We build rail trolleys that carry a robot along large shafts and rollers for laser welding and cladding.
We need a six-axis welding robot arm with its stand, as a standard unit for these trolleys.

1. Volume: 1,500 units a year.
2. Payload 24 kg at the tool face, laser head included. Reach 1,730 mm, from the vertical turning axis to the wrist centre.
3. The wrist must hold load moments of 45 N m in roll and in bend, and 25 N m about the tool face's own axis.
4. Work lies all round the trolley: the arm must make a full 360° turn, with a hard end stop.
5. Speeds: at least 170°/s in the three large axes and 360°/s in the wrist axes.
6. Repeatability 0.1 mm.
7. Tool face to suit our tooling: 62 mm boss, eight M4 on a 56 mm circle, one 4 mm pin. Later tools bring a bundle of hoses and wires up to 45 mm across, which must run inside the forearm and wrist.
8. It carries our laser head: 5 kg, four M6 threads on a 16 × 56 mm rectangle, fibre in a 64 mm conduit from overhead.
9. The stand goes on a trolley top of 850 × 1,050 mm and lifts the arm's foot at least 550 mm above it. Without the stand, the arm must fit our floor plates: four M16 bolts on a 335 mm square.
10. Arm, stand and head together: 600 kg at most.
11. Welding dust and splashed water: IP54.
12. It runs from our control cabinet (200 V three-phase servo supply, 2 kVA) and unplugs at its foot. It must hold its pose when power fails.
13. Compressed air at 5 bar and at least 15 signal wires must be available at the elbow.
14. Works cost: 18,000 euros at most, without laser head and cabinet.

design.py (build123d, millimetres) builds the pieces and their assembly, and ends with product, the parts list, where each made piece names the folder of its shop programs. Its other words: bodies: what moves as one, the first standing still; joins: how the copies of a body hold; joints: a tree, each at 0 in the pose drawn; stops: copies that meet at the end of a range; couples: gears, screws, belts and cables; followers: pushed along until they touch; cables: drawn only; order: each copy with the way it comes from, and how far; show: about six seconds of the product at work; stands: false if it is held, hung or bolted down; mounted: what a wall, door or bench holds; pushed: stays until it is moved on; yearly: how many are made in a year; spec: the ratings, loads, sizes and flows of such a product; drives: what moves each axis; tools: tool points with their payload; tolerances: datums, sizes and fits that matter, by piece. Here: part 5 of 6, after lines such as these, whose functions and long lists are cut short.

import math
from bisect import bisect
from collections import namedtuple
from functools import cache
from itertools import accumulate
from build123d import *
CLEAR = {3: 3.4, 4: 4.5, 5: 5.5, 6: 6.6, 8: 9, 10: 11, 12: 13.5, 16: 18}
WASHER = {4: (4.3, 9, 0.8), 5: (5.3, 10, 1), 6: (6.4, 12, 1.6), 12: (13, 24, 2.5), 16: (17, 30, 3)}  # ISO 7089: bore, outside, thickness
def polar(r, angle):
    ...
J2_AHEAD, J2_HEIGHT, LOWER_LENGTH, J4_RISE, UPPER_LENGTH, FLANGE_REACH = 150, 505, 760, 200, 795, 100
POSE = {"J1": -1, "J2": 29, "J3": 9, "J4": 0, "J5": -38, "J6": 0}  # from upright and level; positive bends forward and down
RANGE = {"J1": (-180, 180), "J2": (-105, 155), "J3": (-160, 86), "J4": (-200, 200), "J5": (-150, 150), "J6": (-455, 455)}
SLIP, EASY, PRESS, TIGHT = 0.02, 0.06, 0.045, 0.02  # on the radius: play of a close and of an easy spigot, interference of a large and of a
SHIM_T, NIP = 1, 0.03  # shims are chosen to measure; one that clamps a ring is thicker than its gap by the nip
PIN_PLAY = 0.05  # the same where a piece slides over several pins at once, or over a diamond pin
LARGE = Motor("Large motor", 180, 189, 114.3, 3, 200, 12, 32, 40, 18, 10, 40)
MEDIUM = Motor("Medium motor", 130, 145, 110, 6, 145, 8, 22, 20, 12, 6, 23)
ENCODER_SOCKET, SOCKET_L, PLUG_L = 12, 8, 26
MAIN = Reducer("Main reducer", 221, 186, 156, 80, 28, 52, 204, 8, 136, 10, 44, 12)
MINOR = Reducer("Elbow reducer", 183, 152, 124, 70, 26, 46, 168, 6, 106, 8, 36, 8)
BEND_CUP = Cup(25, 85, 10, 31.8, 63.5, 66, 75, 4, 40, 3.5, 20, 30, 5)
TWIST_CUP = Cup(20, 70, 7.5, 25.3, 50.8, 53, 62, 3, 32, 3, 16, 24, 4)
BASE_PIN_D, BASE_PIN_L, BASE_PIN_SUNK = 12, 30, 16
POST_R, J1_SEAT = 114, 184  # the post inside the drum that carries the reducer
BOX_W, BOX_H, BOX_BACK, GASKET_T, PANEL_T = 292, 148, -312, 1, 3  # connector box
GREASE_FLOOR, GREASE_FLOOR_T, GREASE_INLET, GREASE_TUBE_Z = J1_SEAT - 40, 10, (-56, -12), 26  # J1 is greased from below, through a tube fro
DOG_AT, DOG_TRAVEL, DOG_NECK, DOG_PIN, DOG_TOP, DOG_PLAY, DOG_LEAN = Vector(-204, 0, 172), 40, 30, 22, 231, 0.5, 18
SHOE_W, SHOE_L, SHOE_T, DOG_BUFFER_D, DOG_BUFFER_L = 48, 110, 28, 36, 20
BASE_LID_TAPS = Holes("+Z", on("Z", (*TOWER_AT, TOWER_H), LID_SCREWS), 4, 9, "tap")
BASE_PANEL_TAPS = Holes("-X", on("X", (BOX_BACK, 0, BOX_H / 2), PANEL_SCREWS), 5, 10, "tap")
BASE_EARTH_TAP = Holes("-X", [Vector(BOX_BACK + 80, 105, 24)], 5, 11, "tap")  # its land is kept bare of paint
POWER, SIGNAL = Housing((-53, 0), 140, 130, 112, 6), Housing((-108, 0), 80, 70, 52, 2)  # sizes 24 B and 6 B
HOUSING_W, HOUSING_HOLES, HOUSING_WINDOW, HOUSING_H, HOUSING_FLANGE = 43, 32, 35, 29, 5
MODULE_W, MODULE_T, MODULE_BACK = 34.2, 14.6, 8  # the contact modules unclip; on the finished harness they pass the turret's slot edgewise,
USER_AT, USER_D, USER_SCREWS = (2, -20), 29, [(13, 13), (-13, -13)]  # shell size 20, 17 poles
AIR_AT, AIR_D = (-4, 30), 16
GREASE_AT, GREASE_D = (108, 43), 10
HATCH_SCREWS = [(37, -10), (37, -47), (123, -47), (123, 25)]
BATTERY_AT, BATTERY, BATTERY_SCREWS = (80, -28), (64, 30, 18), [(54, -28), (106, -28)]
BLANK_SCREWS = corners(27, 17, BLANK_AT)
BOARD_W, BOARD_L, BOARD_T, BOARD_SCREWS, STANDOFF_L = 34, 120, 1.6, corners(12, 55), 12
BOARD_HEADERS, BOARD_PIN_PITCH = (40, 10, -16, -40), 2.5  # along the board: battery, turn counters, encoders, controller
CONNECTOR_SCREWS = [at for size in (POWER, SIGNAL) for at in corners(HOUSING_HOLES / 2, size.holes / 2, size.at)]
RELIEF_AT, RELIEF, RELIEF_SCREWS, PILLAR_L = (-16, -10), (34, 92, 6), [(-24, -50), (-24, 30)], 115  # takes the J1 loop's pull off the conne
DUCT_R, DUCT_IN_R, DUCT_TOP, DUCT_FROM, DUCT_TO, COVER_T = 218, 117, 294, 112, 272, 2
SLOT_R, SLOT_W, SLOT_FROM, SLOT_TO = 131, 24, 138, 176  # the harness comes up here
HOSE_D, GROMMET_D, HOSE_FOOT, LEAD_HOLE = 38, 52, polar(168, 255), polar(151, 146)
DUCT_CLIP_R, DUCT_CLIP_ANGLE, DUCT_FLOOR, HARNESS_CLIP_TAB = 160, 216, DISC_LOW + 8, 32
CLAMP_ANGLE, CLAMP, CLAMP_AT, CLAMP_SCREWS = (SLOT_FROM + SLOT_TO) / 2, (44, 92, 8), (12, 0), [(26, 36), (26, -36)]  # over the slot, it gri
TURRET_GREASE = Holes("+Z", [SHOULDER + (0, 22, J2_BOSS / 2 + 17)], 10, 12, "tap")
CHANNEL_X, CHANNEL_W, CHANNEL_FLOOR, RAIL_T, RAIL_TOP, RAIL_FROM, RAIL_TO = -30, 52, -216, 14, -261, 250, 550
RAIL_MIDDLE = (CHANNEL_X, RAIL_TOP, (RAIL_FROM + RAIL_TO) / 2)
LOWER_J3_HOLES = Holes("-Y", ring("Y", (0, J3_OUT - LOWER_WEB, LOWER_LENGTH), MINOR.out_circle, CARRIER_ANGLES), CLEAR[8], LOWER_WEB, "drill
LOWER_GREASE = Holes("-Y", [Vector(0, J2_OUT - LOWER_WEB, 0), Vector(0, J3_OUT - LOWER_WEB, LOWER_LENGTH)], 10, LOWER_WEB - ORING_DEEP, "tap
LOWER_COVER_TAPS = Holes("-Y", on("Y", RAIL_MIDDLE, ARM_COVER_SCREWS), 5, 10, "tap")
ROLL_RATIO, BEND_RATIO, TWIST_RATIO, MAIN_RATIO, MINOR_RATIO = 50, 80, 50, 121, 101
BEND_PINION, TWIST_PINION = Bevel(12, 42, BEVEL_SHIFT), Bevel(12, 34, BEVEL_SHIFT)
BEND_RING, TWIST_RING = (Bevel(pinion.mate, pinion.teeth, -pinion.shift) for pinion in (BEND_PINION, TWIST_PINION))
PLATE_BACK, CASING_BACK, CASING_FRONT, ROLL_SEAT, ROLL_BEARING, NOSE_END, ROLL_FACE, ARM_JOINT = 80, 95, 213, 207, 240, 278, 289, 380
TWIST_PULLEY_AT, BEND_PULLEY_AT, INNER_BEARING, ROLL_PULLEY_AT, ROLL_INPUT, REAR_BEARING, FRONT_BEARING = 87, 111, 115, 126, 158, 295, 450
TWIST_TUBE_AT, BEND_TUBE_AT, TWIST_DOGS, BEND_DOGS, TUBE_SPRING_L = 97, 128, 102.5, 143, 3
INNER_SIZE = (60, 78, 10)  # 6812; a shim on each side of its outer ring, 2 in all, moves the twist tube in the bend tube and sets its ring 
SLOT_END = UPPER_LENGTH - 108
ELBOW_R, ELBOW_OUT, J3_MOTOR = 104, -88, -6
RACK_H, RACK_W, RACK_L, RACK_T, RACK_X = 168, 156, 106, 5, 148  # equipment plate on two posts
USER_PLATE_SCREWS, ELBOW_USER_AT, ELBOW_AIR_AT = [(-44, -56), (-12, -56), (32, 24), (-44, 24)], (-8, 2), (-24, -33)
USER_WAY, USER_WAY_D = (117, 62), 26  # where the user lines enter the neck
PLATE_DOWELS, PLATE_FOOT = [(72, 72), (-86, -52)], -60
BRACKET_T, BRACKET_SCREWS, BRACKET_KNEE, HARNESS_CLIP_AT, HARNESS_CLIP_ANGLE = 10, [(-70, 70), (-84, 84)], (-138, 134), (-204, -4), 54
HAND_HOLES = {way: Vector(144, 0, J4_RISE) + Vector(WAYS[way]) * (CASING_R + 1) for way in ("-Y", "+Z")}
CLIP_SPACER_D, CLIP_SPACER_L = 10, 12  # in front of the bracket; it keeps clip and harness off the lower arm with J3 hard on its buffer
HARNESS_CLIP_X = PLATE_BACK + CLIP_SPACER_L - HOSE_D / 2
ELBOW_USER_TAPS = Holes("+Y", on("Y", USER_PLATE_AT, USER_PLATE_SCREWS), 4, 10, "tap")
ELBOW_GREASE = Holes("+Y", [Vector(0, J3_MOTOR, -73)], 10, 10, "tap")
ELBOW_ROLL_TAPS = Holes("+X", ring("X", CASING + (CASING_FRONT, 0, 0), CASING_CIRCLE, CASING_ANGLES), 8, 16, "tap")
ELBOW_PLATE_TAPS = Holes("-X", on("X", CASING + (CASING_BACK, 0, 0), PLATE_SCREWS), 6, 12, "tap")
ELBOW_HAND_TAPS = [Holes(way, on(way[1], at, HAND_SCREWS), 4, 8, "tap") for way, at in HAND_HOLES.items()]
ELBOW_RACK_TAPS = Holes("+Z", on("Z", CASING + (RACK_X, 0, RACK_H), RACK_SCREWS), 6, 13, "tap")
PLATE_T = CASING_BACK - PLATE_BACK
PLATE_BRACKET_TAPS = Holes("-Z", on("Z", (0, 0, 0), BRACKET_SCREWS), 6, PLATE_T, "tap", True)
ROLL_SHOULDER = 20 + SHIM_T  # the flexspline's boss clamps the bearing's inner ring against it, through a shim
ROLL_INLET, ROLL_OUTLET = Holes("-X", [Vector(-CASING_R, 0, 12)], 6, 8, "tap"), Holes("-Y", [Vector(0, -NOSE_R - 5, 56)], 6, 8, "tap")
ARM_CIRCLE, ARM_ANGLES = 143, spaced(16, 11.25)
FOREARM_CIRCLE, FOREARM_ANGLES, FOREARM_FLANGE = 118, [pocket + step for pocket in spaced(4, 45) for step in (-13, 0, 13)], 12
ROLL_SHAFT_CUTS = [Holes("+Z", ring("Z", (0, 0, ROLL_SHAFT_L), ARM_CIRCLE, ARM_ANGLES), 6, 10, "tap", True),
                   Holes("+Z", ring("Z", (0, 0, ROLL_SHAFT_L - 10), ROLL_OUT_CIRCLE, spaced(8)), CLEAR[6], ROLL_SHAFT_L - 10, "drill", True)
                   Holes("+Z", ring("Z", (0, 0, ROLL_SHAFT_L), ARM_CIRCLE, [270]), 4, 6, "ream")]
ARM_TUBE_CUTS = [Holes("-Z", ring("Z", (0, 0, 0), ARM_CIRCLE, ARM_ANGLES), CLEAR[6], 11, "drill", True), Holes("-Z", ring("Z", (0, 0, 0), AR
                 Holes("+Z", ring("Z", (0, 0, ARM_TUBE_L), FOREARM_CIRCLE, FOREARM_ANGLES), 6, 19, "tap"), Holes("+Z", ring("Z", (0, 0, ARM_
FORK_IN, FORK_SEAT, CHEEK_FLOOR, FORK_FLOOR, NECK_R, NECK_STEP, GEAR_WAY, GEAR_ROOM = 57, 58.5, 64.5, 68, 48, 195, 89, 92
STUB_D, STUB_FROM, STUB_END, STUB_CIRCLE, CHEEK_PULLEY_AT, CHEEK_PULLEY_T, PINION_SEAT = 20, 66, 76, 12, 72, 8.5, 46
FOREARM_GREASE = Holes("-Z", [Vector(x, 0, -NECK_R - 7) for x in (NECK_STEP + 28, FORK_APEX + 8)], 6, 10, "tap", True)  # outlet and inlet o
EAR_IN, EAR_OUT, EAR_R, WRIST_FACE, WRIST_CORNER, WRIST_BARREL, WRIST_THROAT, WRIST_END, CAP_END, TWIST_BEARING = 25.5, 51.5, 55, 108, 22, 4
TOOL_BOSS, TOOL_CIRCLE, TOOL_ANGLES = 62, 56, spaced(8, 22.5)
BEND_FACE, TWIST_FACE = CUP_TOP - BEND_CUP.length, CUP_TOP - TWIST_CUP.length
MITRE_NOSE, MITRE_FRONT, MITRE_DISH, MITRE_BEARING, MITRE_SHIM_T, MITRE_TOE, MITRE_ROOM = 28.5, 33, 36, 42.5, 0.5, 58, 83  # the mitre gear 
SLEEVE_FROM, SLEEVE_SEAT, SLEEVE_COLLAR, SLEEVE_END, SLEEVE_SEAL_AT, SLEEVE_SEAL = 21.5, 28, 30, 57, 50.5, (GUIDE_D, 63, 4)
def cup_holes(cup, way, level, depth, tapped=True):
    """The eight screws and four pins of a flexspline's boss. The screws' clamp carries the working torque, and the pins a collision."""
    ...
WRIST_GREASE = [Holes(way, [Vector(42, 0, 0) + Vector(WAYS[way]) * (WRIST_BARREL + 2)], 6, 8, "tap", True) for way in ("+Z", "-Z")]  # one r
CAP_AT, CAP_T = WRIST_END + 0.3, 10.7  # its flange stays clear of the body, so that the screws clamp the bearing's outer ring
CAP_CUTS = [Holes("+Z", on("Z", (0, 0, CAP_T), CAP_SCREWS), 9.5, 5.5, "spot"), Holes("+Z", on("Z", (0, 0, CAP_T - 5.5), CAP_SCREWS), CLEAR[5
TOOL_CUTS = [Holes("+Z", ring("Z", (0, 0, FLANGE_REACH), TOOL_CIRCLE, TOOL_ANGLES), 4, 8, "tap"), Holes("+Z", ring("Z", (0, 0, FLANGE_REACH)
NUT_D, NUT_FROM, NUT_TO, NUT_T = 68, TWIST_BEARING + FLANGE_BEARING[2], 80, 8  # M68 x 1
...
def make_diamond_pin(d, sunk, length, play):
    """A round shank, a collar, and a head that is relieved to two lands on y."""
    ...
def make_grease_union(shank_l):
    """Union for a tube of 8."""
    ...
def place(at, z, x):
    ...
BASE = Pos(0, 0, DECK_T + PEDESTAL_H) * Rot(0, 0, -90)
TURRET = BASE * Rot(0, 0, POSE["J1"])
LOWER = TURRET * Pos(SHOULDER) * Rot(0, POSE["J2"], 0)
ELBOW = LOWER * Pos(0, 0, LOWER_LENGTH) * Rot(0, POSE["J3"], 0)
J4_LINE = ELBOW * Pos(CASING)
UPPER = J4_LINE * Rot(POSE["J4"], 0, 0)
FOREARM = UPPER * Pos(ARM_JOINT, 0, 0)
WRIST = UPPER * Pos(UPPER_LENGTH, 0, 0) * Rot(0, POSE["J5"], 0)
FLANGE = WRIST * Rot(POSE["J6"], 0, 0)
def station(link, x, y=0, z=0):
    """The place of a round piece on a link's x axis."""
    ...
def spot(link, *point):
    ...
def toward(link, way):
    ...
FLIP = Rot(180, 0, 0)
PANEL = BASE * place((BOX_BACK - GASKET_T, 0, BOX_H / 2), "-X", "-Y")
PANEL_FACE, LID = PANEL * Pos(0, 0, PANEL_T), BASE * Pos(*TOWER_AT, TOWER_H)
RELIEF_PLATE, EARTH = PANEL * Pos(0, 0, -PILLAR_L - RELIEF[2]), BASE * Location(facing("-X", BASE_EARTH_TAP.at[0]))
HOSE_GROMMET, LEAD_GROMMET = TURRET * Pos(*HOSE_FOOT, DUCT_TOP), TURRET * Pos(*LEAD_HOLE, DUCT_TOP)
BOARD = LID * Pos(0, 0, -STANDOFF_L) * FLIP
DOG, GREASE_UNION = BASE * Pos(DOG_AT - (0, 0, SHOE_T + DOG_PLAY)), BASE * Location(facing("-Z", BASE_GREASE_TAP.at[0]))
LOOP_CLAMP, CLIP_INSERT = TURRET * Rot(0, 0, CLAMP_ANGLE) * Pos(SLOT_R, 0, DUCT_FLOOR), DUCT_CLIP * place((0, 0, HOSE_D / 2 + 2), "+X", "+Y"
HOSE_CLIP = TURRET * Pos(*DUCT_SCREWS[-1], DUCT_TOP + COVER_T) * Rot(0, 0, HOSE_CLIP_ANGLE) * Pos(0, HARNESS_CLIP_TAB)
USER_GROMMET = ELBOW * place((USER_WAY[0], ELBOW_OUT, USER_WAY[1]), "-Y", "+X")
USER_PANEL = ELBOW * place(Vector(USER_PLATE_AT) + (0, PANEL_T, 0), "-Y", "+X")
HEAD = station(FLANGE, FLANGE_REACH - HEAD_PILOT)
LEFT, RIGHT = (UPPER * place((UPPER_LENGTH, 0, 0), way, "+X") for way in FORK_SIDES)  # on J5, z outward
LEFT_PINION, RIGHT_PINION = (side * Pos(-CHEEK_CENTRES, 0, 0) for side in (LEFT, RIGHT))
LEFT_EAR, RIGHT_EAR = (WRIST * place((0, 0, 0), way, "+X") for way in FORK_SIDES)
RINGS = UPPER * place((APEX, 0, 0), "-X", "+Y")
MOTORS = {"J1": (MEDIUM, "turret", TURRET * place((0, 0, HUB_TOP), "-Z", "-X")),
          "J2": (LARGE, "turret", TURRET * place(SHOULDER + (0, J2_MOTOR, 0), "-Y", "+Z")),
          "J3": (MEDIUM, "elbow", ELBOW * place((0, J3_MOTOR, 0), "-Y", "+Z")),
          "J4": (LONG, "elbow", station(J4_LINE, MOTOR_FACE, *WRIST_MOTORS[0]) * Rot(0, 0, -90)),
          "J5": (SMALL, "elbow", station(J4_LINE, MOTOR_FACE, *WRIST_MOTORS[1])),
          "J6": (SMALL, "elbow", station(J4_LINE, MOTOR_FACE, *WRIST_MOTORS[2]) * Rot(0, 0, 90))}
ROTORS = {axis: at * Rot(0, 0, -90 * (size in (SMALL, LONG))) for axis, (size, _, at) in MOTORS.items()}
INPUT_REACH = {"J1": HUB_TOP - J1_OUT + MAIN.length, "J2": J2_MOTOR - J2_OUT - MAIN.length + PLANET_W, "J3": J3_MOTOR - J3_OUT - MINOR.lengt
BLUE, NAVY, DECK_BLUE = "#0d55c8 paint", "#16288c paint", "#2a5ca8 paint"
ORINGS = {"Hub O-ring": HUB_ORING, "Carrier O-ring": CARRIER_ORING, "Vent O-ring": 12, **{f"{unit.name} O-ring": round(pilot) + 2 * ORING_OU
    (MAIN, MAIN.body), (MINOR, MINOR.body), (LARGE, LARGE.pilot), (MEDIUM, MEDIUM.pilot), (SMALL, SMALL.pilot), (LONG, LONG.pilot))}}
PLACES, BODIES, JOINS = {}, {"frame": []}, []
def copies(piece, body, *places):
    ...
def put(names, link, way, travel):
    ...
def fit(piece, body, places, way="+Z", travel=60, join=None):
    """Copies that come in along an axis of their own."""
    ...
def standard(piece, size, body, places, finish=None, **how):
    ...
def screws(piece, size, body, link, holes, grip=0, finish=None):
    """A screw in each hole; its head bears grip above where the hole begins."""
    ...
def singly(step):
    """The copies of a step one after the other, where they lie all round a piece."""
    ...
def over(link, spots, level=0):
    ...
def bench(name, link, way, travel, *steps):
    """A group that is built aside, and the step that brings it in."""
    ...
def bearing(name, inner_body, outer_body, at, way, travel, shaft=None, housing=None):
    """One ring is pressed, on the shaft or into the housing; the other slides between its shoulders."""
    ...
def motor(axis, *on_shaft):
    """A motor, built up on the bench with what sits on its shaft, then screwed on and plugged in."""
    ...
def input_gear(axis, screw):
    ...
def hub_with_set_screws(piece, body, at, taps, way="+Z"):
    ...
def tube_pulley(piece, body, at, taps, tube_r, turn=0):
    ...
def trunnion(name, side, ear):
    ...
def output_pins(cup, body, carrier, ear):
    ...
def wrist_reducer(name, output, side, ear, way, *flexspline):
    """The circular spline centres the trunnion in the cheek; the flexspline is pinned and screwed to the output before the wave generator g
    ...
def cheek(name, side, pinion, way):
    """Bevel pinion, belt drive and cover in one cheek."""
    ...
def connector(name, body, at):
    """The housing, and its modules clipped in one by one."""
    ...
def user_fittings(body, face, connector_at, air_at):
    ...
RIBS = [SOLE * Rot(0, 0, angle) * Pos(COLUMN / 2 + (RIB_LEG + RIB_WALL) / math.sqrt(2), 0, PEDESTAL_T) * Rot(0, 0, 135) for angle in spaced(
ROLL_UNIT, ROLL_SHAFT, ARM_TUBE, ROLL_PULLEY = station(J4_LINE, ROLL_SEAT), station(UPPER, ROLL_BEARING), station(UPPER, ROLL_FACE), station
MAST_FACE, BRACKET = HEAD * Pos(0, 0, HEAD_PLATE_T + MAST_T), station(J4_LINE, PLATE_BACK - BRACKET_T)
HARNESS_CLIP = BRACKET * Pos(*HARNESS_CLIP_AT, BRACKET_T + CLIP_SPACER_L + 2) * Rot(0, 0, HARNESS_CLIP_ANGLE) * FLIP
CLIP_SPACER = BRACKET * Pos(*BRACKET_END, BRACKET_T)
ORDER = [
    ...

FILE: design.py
    screws("J3 carrier screw", "ISO4762 M8x35", "lower arm", LOWER, LOWER_J3_HOLES),
    *motor("J3", *input_gear("J3", "ISO4762 M6x20")),
    # the upper arm is built on the bench, from the wrist back, and goes into the elbow as one
    *bench("upper arm set", UPPER, "+X", 200,
           fit("Forearm", "upper arm", FOREARM),
           *bench("wrist set", UPPER, "+X", 150, fit("Wrist body", "wrist", WRIST), fit("Wrist sleeve", "wrist", station(WRIST, 0), travel=80, join=("Wrist body-1", "glue")),
                  fit("Flange shim", "wrist", station(WRIST, TWIST_BEARING - SHIM_T)),
                  *bench("flange set", WRIST, "+X", 100, fit("Tool flange", "flange", station(FLANGE, 0)), fit("Sleeve seal", "flange", station(FLANGE, SLEEVE_SEAL_AT + SLEEVE_SEAL[2]) * FLIP, join=("Tool flange-1", "press")),
                         bearing("Flange bearing", "flange", "wrist", station(WRIST, TWIST_BEARING), "+Z", 50, "Tool flange-1"), fit("Flange nut", "flange", station(FLANGE, NUT_FROM)),
                         standard("Tool pin", "ISO2338 4x10", "flange", station(FLANGE, FLANGE_REACH - 6, 0, TOOL_CIRCLE / 2), join=("Tool flange-1", "press"))),
                  fit("Wrist cap", "wrist", station(WRIST, CAP_AT)), screws("Cap screw", "ISO4762 M5x16", "wrist", station(WRIST, CAP_AT), CAP_CUTS[1]),
                  fit("Flange seal", "wrist", station(WRIST, CAP_END) * FLIP, "-Z", join=("Wrist cap-1", "press")),
                  *bench("mitre set", RIGHT, "+Z", 60, fit("Mitre nose", "mitre", RIGHT_EAR), output_pins(TWIST_CUP, "mitre", "Mitre nose-1", RIGHT_EAR), fit("Mitre gear", "mitre", RIGHT_EAR, join=("Mitre nose-1", "press")),
                         fit("Mitre nose shim", "mitre", RIGHT_EAR * Pos(0, 0, MITRE_DISH - MITRE_SHIM_T), "-Z"), bearing("Mitre nose bearing", "mitre", "wrist", RIGHT_EAR * Pos(0, 0, MITRE_NOSE), "-Z", 30, "Mitre nose-1"),
                         fit("Mitre shim", "mitre", RIGHT_EAR * Pos(0, 0, MITRE_BACK)), bearing("Mitre bearing", "mitre", "upper arm", RIGHT_EAR * Pos(0, 0, MITRE_BEARING), "+Z", 30, "Mitre gear-1")),
                  *trunnion("Bend", LEFT, LEFT_EAR), *trunnion("Twist", RIGHT, RIGHT_EAR),
                  *[fit("Wrist plug", "wrist", WRIST * Location(facing(port.way, port.at[0]))) for port in WRIST_GREASE]),
           fit("Bend axle", "wrist", LEFT_EAR, join=("Wrist body-1", "press")),
           *wrist_reducer("Bend", "wrist", LEFT, LEFT_EAR, "+Y", output_pins(BEND_CUP, "wrist", "Wrist body-1", LEFT_EAR), fit("Bend flexspline", "wrist", LEFT_EAR),
                          screws("Bend output screw", "ISO4762 M5x10", "wrist", LEFT_EAR, cup_holes(BEND_CUP, "+Z", BEND_FACE, 0)[0], BEND_CUP.boss_t)),
           *wrist_reducer("Twist", "mitre", RIGHT, RIGHT_EAR, "-Y", fit("Twist flexspline", "mitre", RIGHT_EAR), fit("Twist axle", "mitre", RIGHT_EAR),
                          screws("Twist output screw", "ISO4762 M4x16", "mitre", RIGHT_EAR, AXLE_FLANGE_HOLES)),
           *cheek("Bend", LEFT, LEFT_PINION, "+Y"), *cheek("Twist", RIGHT, RIGHT_PINION, "-Y"),  # the ring gears slide into mesh from behind
           fit("Wrist plug", "upper arm", [FOREARM * Location(facing("-Z", at)) for at in FOREARM_GREASE.at]),
           *bench("drive tubes", UPPER, "-X", 300, fit("Bend tube", "bend tube", station(UPPER, BEND_TUBE_AT)),
                  bearing("Tube bearing", "bend tube", "upper arm", station(UPPER, FRONT_BEARING), "+Z", 160, "Bend tube-1"),
                  bearing("Tube bearing", "bend tube", "upper arm", station(UPPER, REAR_BEARING), "-Z", 210, "Bend tube-1"),
                  fit("Tube spring", "upper arm", station(UPPER, FRONT_BEARING + 10), travel=160),
                  fit("Bend ring gear", "bend tube", RINGS, "-Z", join=("Bend tube-1", "press")),
                  *bench("twist tube set", UPPER, "+X", 600, fit("Twist ring gear", "twist tube", RINGS), fit("Needle cage", "twist tube", RINGS * Pos(0, 0, 28)),
                         fit("Twist tube", "twist tube", station(UPPER, TWIST_TUBE_AT) * Rot(0, 0, TWIST_DOG_TURN), "-Z", join=("Twist ring gear-1", "press")))),
           standard("Arm dowel", "ISO2338 4x10", "upper arm", station(FOREARM, -4, 0, -FOREARM_CIRCLE / 2), way="-Z", join=("Forearm-1", "press")),
           fit("Bend tube shim", "upper arm", station(UPPER, REAR_BEARING - SHIM_T), "-Z", 220),
           fit("Arm tube", "upper arm", ARM_TUBE, "-Z", 340), *singly(standard("Forearm washer", "ISO7089 M6", "upper arm", [ARM_TUBE * Pos(at + (0, 0, FOREARM_FLANGE)) for at in ARM_TUBE_CUTS[2].at], BLUE)),
           *singly(screws("Forearm screw", "ISO4762 M6x30", "upper arm", ARM_TUBE, ARM_TUBE_CUTS[2], FOREARM_FLANGE + WASHER[6][2], BLUE)),  # hard washers; 8 N m gives 7 kN, 85 MPa on the casting, against 1.5 kN of load
           *bench("roll unit", UPPER, "-X", 240, fit("Roll housing", "elbow", ROLL_UNIT), *[screws("Roll grease plug", "ISO4026 M6x6", "elbow", ROLL_UNIT, port) for port in (ROLL_INLET, ROLL_OUTLET)],
                  bearing("Roll bearing", "upper arm", "elbow", ROLL_SHAFT, "-Z", 80, "Roll shaft-1"), fit("Roll shim", "elbow", ROLL_SHAFT * FLIP, travel=80),
                  fit("Roll shaft shim", "upper arm", ROLL_SHAFT * Pos(0, 0, ROLL_SHOULDER - SHIM_T)),
                  fit("Roll seal", "elbow", station(J4_LINE, NOSE_END) * FLIP, "-Z", join=("Roll housing-1", "press")), fit("Roll shaft", "upper arm", ROLL_SHAFT),
                  put([*copies("Roll circular spline", "elbow", ROLL_UNIT), *copies("Roll flexspline", "upper arm", station(UPPER, ROLL_SEAT)), *copies("Roll wave generator", "roll input", ROLL_UNIT),
                       *[name for end, seat, at in (("rear", "elbow", ROLL_REAR_BEARING_AT), ("front", "upper arm", ROLL_FRONT_BEARING_AT))
                         for side, body in (("inner", "roll input"), ("outer", seat)) for name in copies(f"Roll {end} bearing {side} ring", body, ROLL_UNIT * Pos(0, 0, at))],
                       *copies("Roll rear seal", "elbow", ROLL_UNIT * Pos(0, 0, ROLL_REAR_SEAL_AT)), *copies("Roll inner seal", "upper arm", station(UPPER, ROLL_SEAT + ROLL_BOSS_AT) * FLIP)], ROLL_UNIT, "-Z", 60),
                  screws("Roll case screw", "ISO4762 M6x25", "elbow", ROLL_UNIT, ROLL_CASE_HOLES), screws("Roll output screw", "ISO4762 M6x50", "upper arm", ROLL_SHAFT, ROLL_SHAFT_CUTS[1]),
                  fit("Roll pulley", "roll input", ROLL_PULLEY, "-Z"), screws("Roll pulley screw", "ISO4762 M4x12", "roll input", ROLL_PULLEY, ROLL_PULLEY_CUTS[0]),
                  standard("Arm dowel", "ISO2338 4x10", "upper arm", ARM_TUBE * Pos(0, -ARM_CIRCLE / 2, -6), join=("Roll shaft-1", "press"))),
           *singly(screws("Arm screw", "ISO4762 M6x20", "upper arm", ROLL_SHAFT, ROLL_SHAFT_CUTS[0], 11, BLUE)),
           *tube_pulley("Bend tube pulley", "bend tube", station(UPPER, BEND_PULLEY_AT) * Rot(0, 0, -90), BEND_PULLEY_TAPS, 35),
           fit("Twist tube shim", "bend tube", station(UPPER, INNER_BEARING + INNER_SIZE[2]), "-Z"), bearing("Inner tube bearing", "twist tube", "bend tube", station(UPPER, INNER_BEARING), "-Z", 60, "Twist tube-1"),
           fit("Twist tube shim", "bend tube", station(UPPER, INNER_BEARING - SHIM_T), "-Z"), fit("Snap ring", "bend tube", station(UPPER, SNAP_RING_AT), "-Z"),
           *tube_pulley("Twist tube pulley", "twist tube", station(UPPER, TWIST_PULLEY_AT), TWIST_PULLEY_TAPS, 30, TWIST_DOG_TURN)),
    screws("Roll housing screw", "ISO4762 M8x25", "elbow", ELBOW, ELBOW_ROLL_TAPS, 12, BLUE),
    {"put": copies("Roll belt", "elbow", ROTORS["J4"] * Pos(0, 0, ROLL_TEETH_FROM + 1)), "in_place": "wound"},
    {"put": copies("Rear belt", "elbow", ROTORS["J5"] * Pos(0, 0, BEND_TEETH_FROM + 1), ROTORS["J6"] * Pos(0, 0, TWIST_TEETH_FROM + 1)), "in_place": "wound"},
    fit("Guide collar", "upper arm", station(UPPER, SLOT_END), travel=12, join=("Forearm-1", "glue")),
    *bench("guide set", UPPER, "-X", 760, fit("Guide tube", "upper arm", station(UPPER, PLATE_BACK - 10), join=("Guide collar-1", "glue")),
           fit("Tolerance ring", "upper arm", station(UPPER, TWIST_PULLEY_AT), "-Z", 60, ("Guide tube-1", "press")),
           bearing("Guide bearing", "upper arm", "twist tube", station(UPPER, TWIST_PULLEY_AT), "-Z", 60, "Tolerance ring-1")),
    standard("Plate dowel", "ISO2338 6x20", "elbow", [station(J4_LINE, CASING_BACK - 10, *at) for at in PLATE_DOWELS], way="-Z", join=("Elbow housing-1", "press")),
    fit("Motor plate", "elbow", station(J4_LINE, PLATE_BACK), "-Z"), screws("Motor plate screw", "ISO4762 M6x25", "elbow", ELBOW, ELBOW_PLATE_TAPS, PLATE_T),
    *motor("J4", *hub_with_set_screws("Roll motor pulley", "J4 rotor", ROTORS["J4"], MOTOR_HUB_TAPS)),
    *motor("J5", *hub_with_set_screws("Bend motor pulley", "J5 rotor", ROTORS["J5"], MOTOR_HUB_TAPS)),
    *motor("J6", *hub_with_set_screws("Twist motor pulley", "J6 rotor", ROTORS["J6"], MOTOR_HUB_TAPS)),
    *[step for taps in ELBOW_HAND_TAPS for step in (fit("Belt cover", "elbow", ELBOW * Location(facing(taps.way, HAND_HOLES[taps.way]))),
                                                    screws("Belt cover screw", "ISO7380 M4x8", "elbow", ELBOW, taps, COVER_T, BLUE))],
    fit("Guide seal", "elbow", station(J4_LINE, PLATE_BACK), "-Z", 150, ("Motor plate-1", "press")),
    # covers, plugs and electrics
    fit("Harness bracket", "elbow", BRACKET, "-Z"), screws("Bracket screw", "ISO4762 M6x20", "elbow", station(J4_LINE, PLATE_BACK), PLATE_BRACKET_TAPS, BRACKET_T),
    fit("Clip spacer", "elbow", CLIP_SPACER), fit("Harness clip", "elbow", HARNESS_CLIP, "-Z"), standard("Spacer screw", "ISO4762 M5x20", "elbow", CLIP_SPACER * Pos(0, 0, CLIP_SPACER_L + 2)),
    fit("Harness clip", "turret", HOSE_CLIP), standard("Cover screw", "ISO7380 M5x10", "turret", HOSE_CLIP * Pos(0, -HARNESS_CLIP_TAB, 2)),
    fit("Equipment plate", "elbow", J4_LINE * Pos(RACK_X, 0, RACK_H)), screws("Equipment screw", "ISO4762 M6x16", "elbow", ELBOW, ELBOW_RACK_TAPS, RACK_T, BLUE),
    *bench("user panel", ELBOW, "+Y", 100, fit("User plate", "elbow", USER_PANEL), *user_fittings("elbow", USER_PANEL * place((0, 0, 0), "-Z", "+Y"), ELBOW_USER_AT[::-1], ELBOW_AIR_AT[::-1])),
    screws("User plate screw", "ISO4762 M4x10", "elbow", ELBOW, ELBOW_USER_TAPS, PANEL_T),
    fit("User grommet", "elbow", USER_GROMMET, travel=30, join=("Elbow housing-1", "press")),
    fit("Hose clamp", "lower arm", [LOWER * place((CHANNEL_X, CHANNEL_FLOOR, z), out, x) for z, out, x in ((RAIL_FROM, "-Z", "+X"), (RAIL_TO, "+Z", "-X"))], "+Y", join=("Lower arm-1", "press")),
    fit("Arm cover", "lower arm", LOWER * place(RAIL_MIDDLE, "-Y", "+X")), screws("Cover screw", "ISO7380 M5x10", "lower arm", LOWER, LOWER_COVER_TAPS, COVER_T),
    fit("Grease plug", "lower arm", [LOWER * Location(facing("-Y", at)) for at in LOWER_GREASE.at]), fit("Grease plug", "turret", TURRET * Pos(TURRET_GREASE.at[0])),
    fit("Grease plug", "elbow", ELBOW * Location(facing("+Y", ELBOW_GREASE.at[0]))),
    *bench("board set", BASE, "+Z", 25, fit("Board lid", "frame", LID), fit("Board standoff", "frame", over(LID, BOARD_SCREWS, -STANDOFF_L), "-Z"),
           standard("Standoff screw", "ISO7380 M3x8", "frame", over(LID, BOARD_SCREWS, PANEL_T)), fit("Backup board", "frame", BOARD),
           standard("Board screw", "ISO7380 M3x6", "frame", over(BOARD, BOARD_SCREWS, BOARD_T))),
    screws("Lid screw", "ISO4762 M4x10", "frame", BASE, BASE_LID_TAPS, PANEL_T),
    fit("Earth lug", "frame", EARTH, travel=100), screws("Earth screw", "ISO4762 M5x10", "frame", BASE, BASE_EARTH_TAP, 1),
    fit("Panel gasket", "frame", PANEL * Pos(0, 0, -GASKET_T)),

    *bench("connector panel", PANEL, "+Z", 140, fit("Connector plate", "frame", PANEL), *connector("Power", "frame", PANEL_FACE * Pos(*POWER.at)), *connector("Encoder", "frame", PANEL_FACE * Pos(*SIGNAL.at)),
           standard("Connector screw", "ISO4762 M4x8", "frame", over(PANEL_FACE, CONNECTOR_SCREWS, HOUSING_FLANGE)), *user_fittings("frame", PANEL_FACE, USER_AT, AIR_AT),
           fit("Grease port", "frame", PANEL_FACE * Pos(*GREASE_AT)), fit("Grease port nut", "frame", PANEL * Pos(*GREASE_AT) * FLIP),
           fit("Relief pillar", "frame", over(PANEL, RELIEF_SCREWS, -PILLAR_L), "-Z"), standard("Pillar screw", "ISO7380 M4x10", "frame", over(PANEL_FACE, RELIEF_SCREWS)),
           fit("Strain relief", "frame", RELIEF_PLATE, "-Z"), standard("Relief screw", "ISO7380 M4x12", "frame", [at * FLIP for at in over(RELIEF_PLATE, RELIEF_SCREWS)]),
           fit("Blanking plate", "frame", PANEL_FACE), standard("Hatch screw", "ISO7380 M3x6", "frame", over(PANEL_FACE, BLANK_SCREWS, COVER_T))),
    screws("Panel screw", "ISO4762 M5x12", "frame", BASE, BASE_PANEL_TAPS, GASKET_T + PANEL_T),
    *bench("battery set", PANEL, "+Z", 60, fit("Battery hatch", "frame", PANEL_FACE), fit("Battery pack", "frame", PANEL_FACE, "-Z"), fit("Battery holder", "frame", PANEL_FACE, "-Z"),
           standard("Battery screw", "ISO7380 M3x6", "frame", over(PANEL_FACE, BATTERY_SCREWS, COVER_T))),
    standard("Hatch screw", "ISO7380 M3x6", "frame", over(PANEL_FACE, HATCH_SCREWS, COVER_T)),
    # laser head
    fit("Head plate", "flange", HEAD), screws("Tool screw", "ISO4762 M4x12", "flange", station(FLANGE, 0), TOOL_CUTS[0], 6),
    fit("Conduit mast", "flange", HEAD * Pos(0, 0, HEAD_PLATE_T)), standard("Mast screw", "ISO4762 M6x20", "flange", over(MAST_FACE, MAST_SCREWS)),
    put([*copies("Head optics", "flange", HEAD), *copies("Head scanner", "flange", HEAD), *copies("Head fibre socket", "flange", HEAD), *copies("Head socket", "flange", HEAD), *copies("Head knob", "flange", HEAD),
         *copies("Head galvo", "flange", *[HEAD * Pos(u, 0, w) for u, w in GALVOS])], HEAD, "+Z", 60),
    screws("Head screw", "ISO4762 M6x20", "flange", HEAD, HEAD_PLATE_CUTS[5]),
    fit("Fibre conduit", "flange", HEAD * place((FIBRE_U, 0, FIBRE_W), "+Y", "+X"), "-Y"),
    fit("Conduit clip", "flange", over(MAST_FACE, [(FIBRE_U, high) for high in CLIP_HEIGHTS]), travel=90, join=("Fibre conduit-1", "clamp")),
    standard("Clip screw", "ISO4762 M5x8", "flange", over(MAST_FACE, CLIP_SCREWS, 2)),
]
JOINS += [[f"Pedestal rib-{k + 1}", other, "weld"] for k in range(len(RIBS)) for other in ("Pedestal column-1", "Pedestal top-1")]

# ================================================================ joints and drives
LINKS = ["frame", "turret", "lower arm", "elbow", "upper arm", "wrist", "flange"]
AXES = [(TURRET, "+Z"), (LOWER, "+Y"), (ELBOW, "+Y"), (ROLL_SHAFT, "+Z"), (WRIST, "+Y"), (station(FLANGE, FLANGE_REACH), "+Z")]


def hinge(name, fixed, moving, at, way="+Z"):
    return {"name": name, "type": "hinge", "on": fixed, "moves": moving, "at": spot(at, 0, 0, 0), "axis": toward(at, way)}


JOINTS = [{**hinge(axis, LINKS[k], LINKS[k + 1], *AXES[k]), "range": [end - POSE[axis] for end in RANGE[axis]]} for k, axis in enumerate(POSE)]
JOINTS += [hinge(f"{axis} rotor", body, f"{axis} rotor", at) for axis, (_, body, at) in MOTORS.items()]
JOINTS += [hinge(name, body, name, at) for name, body, at in (
    ("roll input", "elbow", ROLL_UNIT), ("bend tube", "upper arm", station(UPPER, FRONT_BEARING)), ("twist tube", "upper arm", station(UPPER, INNER_BEARING)),
    ("bend pinion", "upper arm", LEFT_PINION * Pos(0, 0, PINION_SEAT)), ("twist pinion", "upper arm", RIGHT_PINION * Pos(0, 0, PINION_SEAT)),
    ("bend input", "upper arm", LEFT * Pos(0, 0, FORK_FLOOR)), ("twist input", "upper arm", RIGHT * Pos(0, 0, FORK_FLOOR)), ("mitre", "wrist", RIGHT_EAR * Pos(0, 0, MITRE_FRONT)))]
JOINTS += [hinge(name, "upper arm", name, at) for name, at in zip(("bend idler", "twist idler"), PLACES["Idler outer ring"])]
JOINTS.append({**hinge("stop dog", "frame", "stop dog", DOG * Pos(0, 0, SHOE_T / 2), "+Y"), "type": "slide", "range": [-DOG_TRAVEL, DOG_TRAVEL]})
# Each train is given with the other axes at rest; truly J4 also turns J5 and J6, and J5 turns J6, which the controller takes out
COUPLES = [
    {"follows": "J1 rotor", "drive": "J1", "ratio": 1 - MAIN_RATIO, "between": ["J1 input gear-1", "Main reducer crank-1"], "unit": True},
    {"follows": "J2 rotor", "drive": "J2", "ratio": -MAIN_RATIO, "between": ["J2 input gear-1", "Main reducer crank-4"], "unit": True},
    {"follows": "J3 rotor", "drive": "J3", "ratio": MINOR_RATIO, "between": ["J3 input gear-1", "Elbow reducer crank-1"], "unit": True},
    {"follows": "roll input", "drive": "J4", "ratio": -ROLL_RATIO, "between": ["Roll wave generator-1", "Roll flexspline-1"], "unit": True},
    {"follows": "J4 rotor", "drive": "roll input", "between": ["Roll motor pulley-1", "Roll pulley-1"], "belt": "Roll belt-1"},
    {"follows": "bend input", "drive": "J5", "ratio": -BEND_RATIO, "between": ["Bend wave generator-1", "Bend flexspline-1"], "unit": True},
    {"follows": "bend pinion", "drive": "bend input", "between": ["Pinion pulley-1", "Reducer pulley-1"], "belt": "Cheek belt-1"},
    {"follows": "bend tube", "drive": "bend pinion", "ratio": BEND_PINION.teeth / BEND_RING.teeth, "between": ["Bend ring gear-1", "Bend pinion-1"]},
    {"follows": "J5 rotor", "drive": "bend tube", "between": ["Bend motor pulley-1", "Bend tube pulley-1"], "belt": "Rear belt-1"},
    {"follows": "mitre", "drive": "J6", "ratio": -1, "between": ["Mitre gear-1", "Tool flange-1"]},
    {"follows": "twist input", "drive": "mitre", "ratio": -TWIST_RATIO, "between": ["Twist wave generator-1", "Twist flexspline-1"], "unit": True},
    {"follows": "twist pinion", "drive": "twist input", "between": ["Pinion pulley-2", "Reducer pulley-2"], "belt": "Cheek belt-2"},
    {"follows": "twist tube", "drive": "twist pinion", "ratio": TWIST_PINION.teeth / TWIST_RING.teeth, "between": ["Twist ring gear-1", "Twist pinion-1"]},
    {"follows": "J6 rotor", "drive": "twist tube", "between": ["Twist motor pulley-1", "Twist tube pulley-1"], "belt": "Rear belt-2"},
]
# motor torque x ratio x efficiency (cycloidal 0.8, wrist 0.6 to 0.7), or the reducer's rating where that is less
# J2's motor gives 1800 N m, more than its reducer's rating. The head counts toward the 24 kg payload.
# J4: the belt gives the reducer 4.9 N m, and 4.2 at top speed; its own drag takes 2.2 when cold and about half that when warm, the rated load 1.8.
# The speeds hold for one axis at a time; where J4, J5 and J6 add up in one motor, the controller keeps it to 6000 rpm.
DRIVES = [{"joint": axis, "by": [f"{MOTORS[axis][0].name} stator-{n}", f"{MOTORS[axis][0].name} rotor-{n}"], "rated": rated, "peak": peak, "speed": speed, "brake": True, **also}  # J6's motor turns with J4 as well
          for axis, n, rated, peak, speed, also in (("J1", 1, 795, 2230, 197, {}), ("J2", 1, 1225, 3060, 190, {}), ("J3", 2, 600, 1500, 210, {}),
                                                    ("J4", 1, 74, 220, 410, {}), ("J5", 1, 82, 178, 410, {"with": "J4"}), ("J6", 2, 33, 73, 620, {"with": "J5"}))]


# ================================================================ harness
CARRIERS = {"frame": BASE, "turret": TURRET, "lower arm": LOWER, "elbow": ELBOW, "flange": FLANGE}
Stop = namedtuple("Stop", "body at way side")  # a point on a cable, its heading, and the thin way of the bundle there
GREY_LEAD, BLACK_LEAD = "#b9b8ae plastic", "black rubber"


def stop(body, at, way, side="+X"):
    link = CARRIERS[body]
    return Stop(body, Vector(spot(link, *at)), Vector(toward(link, way)), Vector(toward(link, side)))


def round_j1(body, r, angle, z, climb):
    """A stop on a circle about J1; climb 0 heads anticlockwise, 90 up and 180 clockwise."""
    ahead, up = polar(1, climb)
    return stop(body, (*polar(r, angle), z), (*polar(ahead, angle + 90), up), (*polar(1, angle), 0))


def terminal(body, at, way):
    return Stop(body, at.position, Vector(toward(at, way)), None)


def gripped(at):
    return terminal("turret", LOOP_CLAMP * Pos(*at, CLAMP[2] / 2), "+Z")


def bowed(at):
    """A lead of the arm leaves the loop clamp in a quarter circle, above the leads ahead of it."""
    r = 32 - at[1] / 4
    return terminal("turret", LOOP_CLAMP * Pos(*at, CLAMP[2] / 2) * Rot(0, 0, 12) * Pos(0, r, r), "+Y")


def plug(axis, which):
    size, body, at = MOTORS[axis]
    return terminal(body, at * sockets(size)[which][1] * Pos(0, 0, PLUG_L), "-Z")


def beside(stops, u, v):
    """The way of one lead at its place in a bundle."""
    return [s._replace(at=s.at + s.way.cross(s.side).normalized() * v + s.way.cross(s.side).cross(s.way).normalized() * u) for s in stops]


def cable(d, finish, *stops):
    return {"d": d, "finish": finish, "through": [[s.body, [round(v, 2) for v in s.at], [round(v, 3) for v in s.way]] for s in stops]}


POWER_PINS, SIGNAL_PINS, USER_PINS, AIR_INLET = (PANEL_FACE * Pos(*at, -deep) for at, deep in ((POWER.at, MODULE_BACK), (SIGNAL.at, MODULE_BACK), (USER_AT, 16), (AIR_AT, 16)))
J1_LOOP = [stop("frame", (-196, 16, 56), "+X", "-Y"), round_j1("frame", 139, 152, 46, 180), round_j1("frame", 137, 120, 46, 180), round_j1("frame", 137, 85, 46, 180),
           round_j1("frame", 137, 52, 46, 180), round_j1("frame", 137, 31, 96, 90), round_j1("turret", 137, 52, 146, 0), round_j1("turret", 135, 85, 146, 0),
           round_j1("turret", 132, 118, 152, 18), round_j1("turret", SLOT_R, 146, 186, 52)]
DUCT_RUN = [round_j1("turret", DUCT_CLIP_R, DUCT_CLIP_ANGLE, DUCT_FLOOR + 21, 0), round_j1("turret", 162, 233, 266, 4), stop("turret", (*HOSE_FOOT, DUCT_TOP + 1), (1, -0.45, 1.3), (*HOSE_FOOT, 0))]
ARM_RUN = [Stop("turret", Vector(spot(HOSE_CLIP, 0, 0, HOSE_D / 2 + 2)), *(Vector(toward(HOSE_CLIP, way)) for way in ("+X", "-Y"))),
           stop("turret", (52, -256, 352), (1, -1, 1.6), (-1, -2, 0)), stop("lower arm", (2, -276, -62), (3, -1.2, 4), "-Y"),
           stop("lower arm", (24, -286, 20), (-0.1, 0, 1), "-Y"), stop("lower arm", (-12, -266, 135), (-1, 1, 3), "-Y"), stop("lower arm", (CHANNEL_X, -238, RAIL_FROM), "+Z", "-Y"),
           stop("lower arm", (CHANNEL_X, -238, RAIL_TO), "+Z", "-Y")]
J3_LOOP = [stop("lower arm", (-28, -278, 644), (0, -0.9, 1), "-Y"), stop("lower arm", (-8, -334, 760), (0.3, 0, 1), "-Y"), stop("elbow", (52, -288, 104), (0.7, 1, 1), "-Y"),
           stop("elbow", (HARNESS_CLIP_X, HARNESS_CLIP_AT[0], J4_RISE + HARNESS_CLIP_AT[1]), (0, *polar(1, HARNESS_CLIP_ANGLE)), "-Y")]
ELBOW_ARCH = [stop("elbow", (38, -162, 264), (-3, 1, 1.4), (0, -1, 0.4)), stop("elbow", (-44, -130, 276), (-2, 2.4, -0.2), (-1, -1, 0)), stop("elbow", (-76, -60, 262), (0, 1, -0.1), "-X"),
              stop("elbow", (-74, 40, 256), "+Y", "-X"), stop("elbow", (-60, 118, 278), (0.3, 1, 0.8), "-X"), stop("elbow", (-34, 180, 316), (0.3, 1, 0), "-X"),
              stop("elbow", (-22, 224, 266), (0, 0.3, -1), "-X")]
USER_RUN = [stop("elbow", (116, -176, 232), (1, 0.2, 0), "-Y"), stop("elbow", (150, -166, 190), (-0.1, 0.2, -1), "-Y"), stop("elbow", (128, -146, 108), (-0.2, 0.3, -1), "-Y"),
            stop("elbow", (USER_WAY[0], ELBOW_OUT, USER_WAY[1]), "+Y", "-Z"), stop("elbow", (USER_WAY[0], -42, USER_WAY[1] - 12), (0, 1, -0.3), "-Z")]
LEAD_RISE = [stop("turret", (*LEAD_HOLE, DUCT_TOP + 1), (-0.3, 0.2, 1), (*LEAD_HOLE, 0))]
TRUNK = DUCT_RUN + ARM_RUN + J3_LOOP
BRANCHES = {"J3": TRUNK + ELBOW_ARCH, "J4": TRUNK + ELBOW_ARCH, "J5": TRUNK + ELBOW_ARCH[:5], "J6": TRUNK}
TAILS = {"J1": [stop("turret", (-112, 84, 358), (1, -0.2, 0.5), "-Z")],
         "J2": [stop("turret", (-90, 110, 430), (1, 1.2, 1), "-Y"), stop("turret", (-52, 156, 548), (0.1, 0.1, 1), "-Y"), stop("turret", (-6, 160, 600), "+X", "-Y")],
         "J3": [stop("elbow", (-30, 236, 160), (-0.2, -0.4, -1)), stop("elbow", (-62, 150, 112), (-0.3, -1, -0.4))],
         "J4": [stop("elbow", (-10, 232, 170), (0, -0.2, -1)), stop("elbow", (-28, 176, 114), "-Y")],
         "J5": [stop("elbow", (-32, 138, 310), (0.6, -0.2, 1))],
         "J6": [stop("elbow", (62, -182, 246), (-0.5, 0.2, 1)), stop("elbow", (26, -156, 280), (-1, 1.3, 0))]}
# each motor's power and brake lead, then its encoder lead: diameter, and its place behind the connector, in the bundle and in the loop clamp
LEADS = {"J1": ((9, (0, -36), (6, -19), (1, -15.5)), (5, (-4, -9), (6, -27), (3, -36))),
         "J2": ((11, (0, -15), (-5, -20), (0, -27)), (5, (4, -9), (0, -28), (-3.5, -37))),
         "J3": ((9, (0, 7), (0, 4), (1.5, 19.5)), (5, (-4, -2), (0, -12), (4.5, -7.5))),
         "J4": ((6.5, (-8, 22), (-8, 8), (-4, 27)), (5, (4, 2), (8, 7), (5.5, 12))),
         "J5": ((6.5, (8, 22), (-8, 0), (-3.5, 10)), (5, (-4, 9), (8, 0), (5.5, 5.5))),
         "J6": ((6.5, (0, 36), (-8, -8), (-3.5, -7)), (5, (4, 9), (8, -7), (5.5, -1)))}
CABLES = []
for _axis, _pair in LEADS.items():
    for _which, ((_d, _pin, (_u, _v), _grip), _pins) in enumerate(zip(_pair, (POWER_PINS, SIGNAL_PINS))):
        _way = [bowed(_grip), *beside(BRANCHES[_axis], _u, _v)] if _axis in BRANCHES else beside(LEAD_RISE, _u, _v + 23)
        CABLES.append(cable(_d, GREY_LEAD if _axis in BRANCHES else BLACK_LEAD, terminal("frame", _pins * Pos(*_pin), "-Z"), *beside(J1_LOOP, _u, _v), gripped(_grip), *_way,
                            *beside(TAILS[_axis], 8 - 16 * _which, 0), plug(_axis, _which)))
for _d, _finish, _start, _v, _grip, _u, _end in ((7, GREY_LEAD, USER_PINS, 12.5, (3.5, 30), -5, ELBOW_USER_AT), (8, "#3a78c8 plastic", AIR_INLET, -5, (-3, 1.5), 4, ELBOW_AIR_AT)):  # 17 user wires; air
    CABLES.append(cable(_d, _finish, terminal("frame", _start, "-Z"), *beside(J1_LOOP, 0, _v), gripped(_grip), bowed(_grip), *beside(TRUNK, 0, _v), *beside(USER_RUN, _u, 0), terminal("elbow", USER_PANEL * Pos(*_end, 16), "-Z")))
CABLES += [cable(HOSE_D, BLACK_LEAD, *ARM_RUN[2:]), cable(HOSE_D, "aluminium", ARM_RUN[-1], *J3_LOOP)]  # protective sleeve, which leaves the leads loose where they bend under J2, and the foil wrap that shields the loose leads over J3 from heat
CABLES.append(cable(HOSE_D - 4, GREY_LEAD, *ELBOW_ARCH[2:5]))  # cloth sleeve behind the wrist motors
for _side, _finish in ((-1, "red plastic"), (1, "black plastic")):  # battery to board; the controller's 5.5 V to the board; the board to the encoders, and to their turn counters
    _header = [terminal("frame", BOARD * Pos(_side * BOARD_PIN_PITCH / 2, at, BOARD_T), "-Z") for at in BOARD_HEADERS]
    CABLES.append(cable(1.6, _finish, terminal("frame", PANEL_FACE * Pos(BATTERY_AT[0] + 2 * _side, BATTERY_AT[1], -BATTERY[2]), "-Z"), stop("frame", (-268, -50 + 2 * _side, 96), (0, 1, 1)), _header[0]))
    CABLES += [cable(1.6, _finish, terminal("frame", SIGNAL_PINS * Pos(13 * _side, 10 - 8 * k, 0), "-Z"), stop("frame", (-266, 96 - 22 * k + 2 * _side, 112), (0, -0.8, 1)), _header[3 - k]) for k in range(3)]
CABLES.append(cable(4, "#9ab52a plastic", terminal("frame", POWER_PINS * Pos(-8, -49, 0), "-Z"), terminal("frame", EARTH * Pos(-18, 0, 3), "+X")))  # earth
CABLES.append(cable(8, "white plastic", terminal("frame", PANEL_FACE * Pos(*GREASE_AT, -14), "-Z"), stop("frame", (-226, -76, 76), (1, 0.8, -0.9)),  # grease to J1
                    *[stop("frame", (x, GREASE_INLET[1], GREASE_TUBE_Z), "+X") for x in (-POST_R - 16, -POST_R + 12)], terminal("frame", GREASE_UNION * Pos(0, 0, 12), "-Z")))
CABLES += [cable(HOSE_D - 4, BLACK_LEAD, *J1_LOOP[1:9]), cable(24, BLACK_LEAD, *beside(J1_LOOP[1:9], 0, -21))]  # greased wear sleeves on the J1 loop
HEAD_X = FLANGE_REACH - HEAD_PILOT + FIBRE_W
CABLES += [  # from the conduit to the head: cooling water out and in, shielding gas, scanner signals
    cable(8, "#c0283c plastic", stop("flange", (HEAD_X, -97, 74), (0, -1, 0.3)), stop("flange", (160, -167, 74), (0, -1, -0.7)), stop("flange", (160, -214, -10), "-Z"),
          stop("flange", (160, -178, -54), "+Y"), stop("flange", (160, -116, -20), (0, 1, 0.6))),
    cable(8, "#18a8d8 plastic", stop("flange", (HEAD_X + 20, FIBRE_U, 74), (1, 0, -0.2)), stop("flange", (206, -50, 26), (0.1, 0.5, -1)), stop("flange", (210, 50, -45), "+Y"),
          stop("flange", (204, 134, 27), "+Z"), stop("flange", (180, 62, 100), (-0.2, -1, 0)), stop("flange", (162, 12, 54), "-Z")),
    cable(5, "#d8cf9c plastic", stop("flange", (HEAD_X, -57, 74), (0, 1, 0.3)), stop("flange", (156, 45, 98), "+Y"), stop("flange", (170, 104, 124), (0.4, 0, 1)), stop("flange", (194, 8, 165), (0, -1, 0.1)),
          stop("flange", (196, -200, 174), "-Y"), stop("flange", (186, -280, 150), (-0.4, 0, -1)), stop("flange", (172, -200, 128), (0, 1, -0.1)), stop("flange", (178, -112, 84), (0, 0.3, -1)),
          stop("flange", (180, -108, 18), "-Z")),
    cable(9, BLACK_LEAD, stop("flange", (HEAD_X + 14, -91, 74), (1, -1, 0.6)), stop("flange", (192, -110, 134), (0.2, 0.2, 1)), stop("flange", (196, -40, 220), (0, 1, 0.6)),
          stop("flange", (184, 60, 246), "+Y"), stop("flange", (172, 116, 190), "-Z"), stop("flange", (162, 68, 54), "-Z"))]
CABLES += [  # two powder tubes for a cladding nozzle hang free under the head
    cable(5, "white plastic", stop("flange", (HEAD_X - 14, -91, 74), (-0.3, -1, 0.3)), stop("flange", (130, -126, 124), "+Z"), stop("flange", (134, -166, 196), "-Y"),
          stop("flange", (136, -216, 96), "-Z"), stop("flange", (144, -126, -80), (0, 0.1, -1)), stop("flange", (160, -138, -240), "-Z"), stop("flange", (170, -164, -330), (0, -0.6, -1))),
    cable(5, "white plastic", stop("flange", (180, -34, -162), "-Z"), stop("flange", (180, -20, -240), (0, 0.4, -1)), stop("flange", (180, -4, -312), "-Z"))]


def cable_holes(link, centre, reach):
    """A hole for each cable that passes near a point of a piece."""
    return [link.inverse() * Location(Plane(at, z_dir=way)) * tube(0, lead["d"], -12, 12) for lead in CABLES for _, at, way in lead["through"] if math.dist(at, spot(link, *centre)) < reach]


def make_strain_relief():
    with BuildPart() as relief:
        add(pierced(oblong(*RELIEF[:2], 4, RELIEF_AT), RELIEF[2], [(CLEAR[4], RELIEF_SCREWS)]))
        add(cable_holes(RELIEF_PLATE, RELIEF_AT, 30), mode=Mode.SUBTRACT)
    return relief.part


def make_loop_clamp():
    with BuildPart() as clamp:
        add(pierced(oblong(*CLAMP[:2], 4, CLAMP_AT), CLAMP[2], [(CLEAR[5], CLAMP_SCREWS)]))
        add(cable_holes(LOOP_CLAMP, (0, 0), CLAMP[1] / 2), mode=Mode.SUBTRACT)
    return clamp.part


def make_clip_insert():
    with BuildPart() as insert:
        add(tube(0, HOSE_D + 1.6, -7, 7))
        add(cable_holes(CLIP_INSERT, (0, 0), HOSE_D / 2), mode=Mode.SUBTRACT)
    return insert.part


def make_grommet(at):
    r, top = GROMMET_D / 2, COVER_T + 3
    with BuildPart() as grommet:
        add(turned([(0, 0), (r - 3, 0), (r - 3, -3), (r + 4, -3), (r + 4, 0), (r, 0), (r, COVER_T), (r + 4, COVER_T), (r + 4, top), (r - 3, top), (r - 3, top - 2), (0, top - 2)]))
        add(cable_holes(at, (0, 0), 15), mode=Mode.SUBTRACT)
    return grommet.part


def make_user_grommet():
    r = USER_WAY_D / 2
    with BuildPart() as grommet:
        add(turned([(0, 0), (r - 3, 0), (r - 3, -10), (r + 0.2, -10), (r + 0.2, 0), (r + 2, 0), (r + 2, 2), (0, 2)]))
        add(cable_holes(USER_GROMMET, (0, 0), 15), mode=Mode.SUBTRACT)
    return grommet.part


if __name__ == "__main__":
    assembly = Compound(children=[
        PLACES["Deck"][0] * make_deck(),  # Deck-1
        PLACES["Pedestal sole"][0] * make_pedestal_sole(),  # Pedestal sole-1
        PLACES["Pedestal column"][0] * make_pedestal_column(),  # Pedestal column-1
        *[at * make_pedestal_rib() for at in PLACES["Pedestal rib"]],  # Pedestal rib
        PLACES["Pedestal top"][0] * make_pedestal_top(),  # Pedestal top-1
        *[at * make_standard("ISO7089 M12") for at in PLACES["Pedestal washer"]],  # Pedestal washer
        *[at * make_standard("ISO4017 M12x35") for at in PLACES["Pedestal bolt"]],  # Pedestal bolt
        *[at * make_standard("ISO2338 12x30") for at in PLACES["Base pin"]],  # Base pin
        PLACES["Diamond pin"][0] * make_diamond_pin(BASE_PIN_D, BASE_PIN_SUNK, BASE_PIN_L, PIN_PLAY),  # Diamond pin-1
        PLACES["Base"][0] * make_base(),  # Base-1
        *[at * make_standard("ISO7089 M16") for at in PLACES["Base washer"]],  # Base washer
        *[at * make_standard("ISO4762 M16x45") for at in PLACES["Base bolt"]],  # Base bolt
        PLACES["Grease union"][0] * make_grease_union(8),  # Grease union-1
        PLACES["Dog shoe"][0] * make_dog_shoe(),  # Dog shoe-1
        PLACES["Stop dog"][0] * make_stop_dog(),  # Stop dog-1
        PLACES["Dog keeper"][0] * make_dog_keeper(),  # Dog keeper-1
        PLACES["Dog buffer"][0] * tube(DOG_PIN - 0.6, DOG_BUFFER_D, 0, DOG_BUFFER_L, 1),  # Dog buffer-1
        *[at * make_standard("ISO4762 M8x35") for at in PLACES["Keeper screw"]],  # Keeper screw
        *[at * make_oring(ORINGS["Main reducer O-ring"]) for at in PLACES["Main reducer O-ring"]],  # Main reducer O-ring
        *[at * make_reducer_case(MAIN) for at in PLACES["Main reducer case"]],  # Main reducer case
        *[at * make_reducer_bearing(MAIN) for at in PLACES["Main reducer bearing"]],  # Main reducer bearing
        *[at * make_lip_seal(MAIN.carrier - 2 * SLIP, MAIN.carrier + 16, 6) for at in PLACES["Main reducer seal"]],  # Main reducer seal
        *[at * make_reducer_carrier(MAIN) for at in PLACES["Main reducer carrier"]],  # Main reducer carrier
        *[at * make_reducer_disc(MAIN) for at in PLACES["Main reducer disc"]],  # Main reducer disc
        *[at * make_reducer_crank(MAIN) for at in PLACES["Main reducer crank"]],  # Main reducer crank
        *[at * make_standard("ISO4762 M8x40") for at in PLACES["Main reducer case screw"]],  # Main reducer case screw
        *[at * make_standard("ISO2338 8x16") for at in PLACES["Carrier dowel"]],  # Carrier dowel
        PLACES["Dust ring"][0] * make_dust_ring(),  # Dust ring-1
        *[at * make_standard("ISO4762 M5x12") for at in PLACES["Dust ring screw"]],  # Dust ring screw
        PLACES["Hub O-ring"][0] * make_oring(ORINGS["Hub O-ring"]),  # Hub O-ring-1
        PLACES["Turret"][0] * make_turret(),  # Turret-1
        PLACES["Turret hub"][0] * make_turret_hub(),  # Turret hub-1
        *[at * make_standard("ISO4762 M8x40") for at in PLACES["Hub screw"]],  # Hub screw
        PLACES["Vent O-ring"][0] * make_oring(ORINGS["Vent O-ring"]),  # Vent O-ring-1
        PLACES["Vent screw"][0] * make_standard("ISO4026 M6x6"),  # Vent screw-1
        PLACES["Swivel seal"][0] * make_swivel_seal(),  # Swivel seal-1
        PLACES["Rear stop pad"][0] * make_rear_stop_pad(),  # Rear stop pad-1
        PLACES["Slot liner"][0] * make_slot_liner(),  # Slot liner-1
        PLACES["Loop clamp"][0] * make_loop_clamp(),  # Loop clamp-1
        *[at * make_standard("ISO7380 M5x16") for at in PLACES["Loop clamp screw"]],  # Loop clamp screw
        PLACES["Clip insert"][0] * make_clip_insert(),  # Clip insert-1
        PLACES["Stop pad"][0] * make_stop_pad(),  # Stop pad-1
        *[at * make_standard("ISO4762 M6x25") for at in PLACES["Pad screw"]],  # Pad screw
        *[at * make_standard("ISO4762 M10x35") for at in PLACES["J1 carrier screw"]],  # J1 carrier screw
        PLACES["J1 input gear"][0] * make_input_gear(MEDIUM, INPUT_REACH["J1"]),  # J1 input gear-1
        PLACES["J1 gear screw"][0] * make_standard("ISO4762 M6x100"),  # J1 gear screw-1
        *[at * make_motor_case(MEDIUM) for at in PLACES["Medium motor case"]],  # Medium motor case
        *[at * make_motor_stator(MEDIUM) for at in PLACES["Medium motor stator"]],  # Medium motor stator
        *[at * make_motor_brake(MEDIUM) for at in PLACES["Medium motor brake"]],  # Medium motor brake
        *[at * make_motor_encoder(MEDIUM) for at in PLACES["Medium motor encoder"]],  # Medium motor encoder
        *[at * make_motor_cap(MEDIUM) for at in PLACES["Medium motor cap"]],  # Medium motor cap
        *[at * make_motor_bearing(MEDIUM) for at in PLACES["Medium motor bearing"]],  # Medium motor bearing
        *[at * make_lip_seal(MEDIUM.shaft, MEDIUM.shaft + 12, 3) for at in PLACES["Medium motor seal"]],  # Medium motor seal
        *[at * make_motor_rotor(MEDIUM) for at in PLACES["Medium motor rotor"]],  # Medium motor rotor
        *[at * make_oring(ORINGS["Medium motor O-ring"]) for at in PLACES["Medium motor O-ring"]],  # Medium motor O-ring
        *[at * make_standard("ISO4762 M8x25") for at in PLACES["Medium motor screw"]],  # Medium motor screw

        *[at * make_motor_plug(MEDIUM.socket) for at in PLACES["Medium motor plug"]],  # Medium motor plug
        *[at * make_motor_plug(ENCODER_SOCKET) for at in PLACES["Encoder plug"]],  # Encoder plug
        PLACES["Duct cover"][0] * make_duct_cover(),  # Duct cover-1
        PLACES["Grommet"][0] * make_grommet(HOSE_GROMMET),  # Grommet-1
        PLACES["Lead grommet"][0] * make_grommet(LEAD_GROMMET),  # Lead grommet-1
        *[at * make_standard("ISO7380 M5x10") for at in PLACES["Cover screw"]],  # Cover screw
        *[at * make_oring(ORINGS["Carrier O-ring"]) for at in PLACES["Carrier O-ring"]],  # Carrier O-ring
        PLACES["Lower arm"][0] * make_lower_arm(),  # Lower arm-1
        *[at * make_standard("ISO4762 M10x35") for at in PLACES["J2 carrier screw"]],  # J2 carrier screw
        PLACES["J2 input gear"][0] * make_input_gear(LARGE, INPUT_REACH["J2"]),  # J2 input gear-1
        PLACES["J2 gear screw"][0] * make_standard("ISO4762 M6x90"),  # J2 gear screw-1
        PLACES["Large motor case"][0] * make_motor_case(LARGE),  # Large motor case-1
        PLACES["Large motor stator"][0] * make_motor_stator(LARGE),  # Large motor stator-1
        PLACES["Large motor brake"][0] * make_motor_brake(LARGE),  # Large motor brake-1
        PLACES["Large motor encoder"][0] * make_motor_encoder(LARGE),  # Large motor encoder-1
        PLACES["Large motor cap"][0] * make_motor_cap(LARGE),  # Large motor cap-1
        *[at * make_motor_bearing(LARGE) for at in PLACES["Large motor bearing"]],  # Large motor bearing
        PLACES["Large motor seal"][0] * make_lip_seal(LARGE.shaft, LARGE.shaft + 12, 3),  # Large motor seal-1
        PLACES["Large motor rotor"][0] * make_motor_rotor(LARGE),  # Large motor rotor-1
        PLACES["Large motor O-ring"][0] * make_oring(ORINGS["Large motor O-ring"]),  # Large motor O-ring-1
        *[at * make_standard("ISO4762 M12x35") for at in PLACES["Large motor screw"]],  # Large motor screw
        PLACES["Large motor plug"][0] * make_motor_plug(LARGE.socket),  # Large motor plug-1
        PLACES["Elbow buffer"][0] * make_elbow_buffer(),  # Elbow buffer-1
        PLACES["Elbow housing"][0] * make_elbow_housing(),  # Elbow housing-1
        PLACES["Elbow reducer O-ring"][0] * make_oring(ORINGS["Elbow reducer O-ring"]),  # Elbow reducer O-ring-1
        PLACES["Elbow reducer case"][0] * make_reducer_case(MINOR),  # Elbow reducer case-1
        *[at * make_reducer_bearing(MINOR) for at in PLACES["Elbow reducer bearing"]],  # Elbow reducer bearing
        PLACES["Elbow reducer seal"][0] * make_lip_seal(MINOR.carrier - 2 * SLIP, MINOR.carrier + 16, 6),  # Elbow reducer seal-1
        PLACES["Elbow reducer carrier"][0] * make_reducer_carrier(MINOR),  # Elbow reducer carrier-1
        *[at * make_reducer_disc(MINOR) for at in PLACES["Elbow reducer disc"]],  # Elbow reducer disc
        *[at * make_reducer_crank(MINOR) for at in PLACES["Elbow reducer crank"]],  # Elbow reducer crank
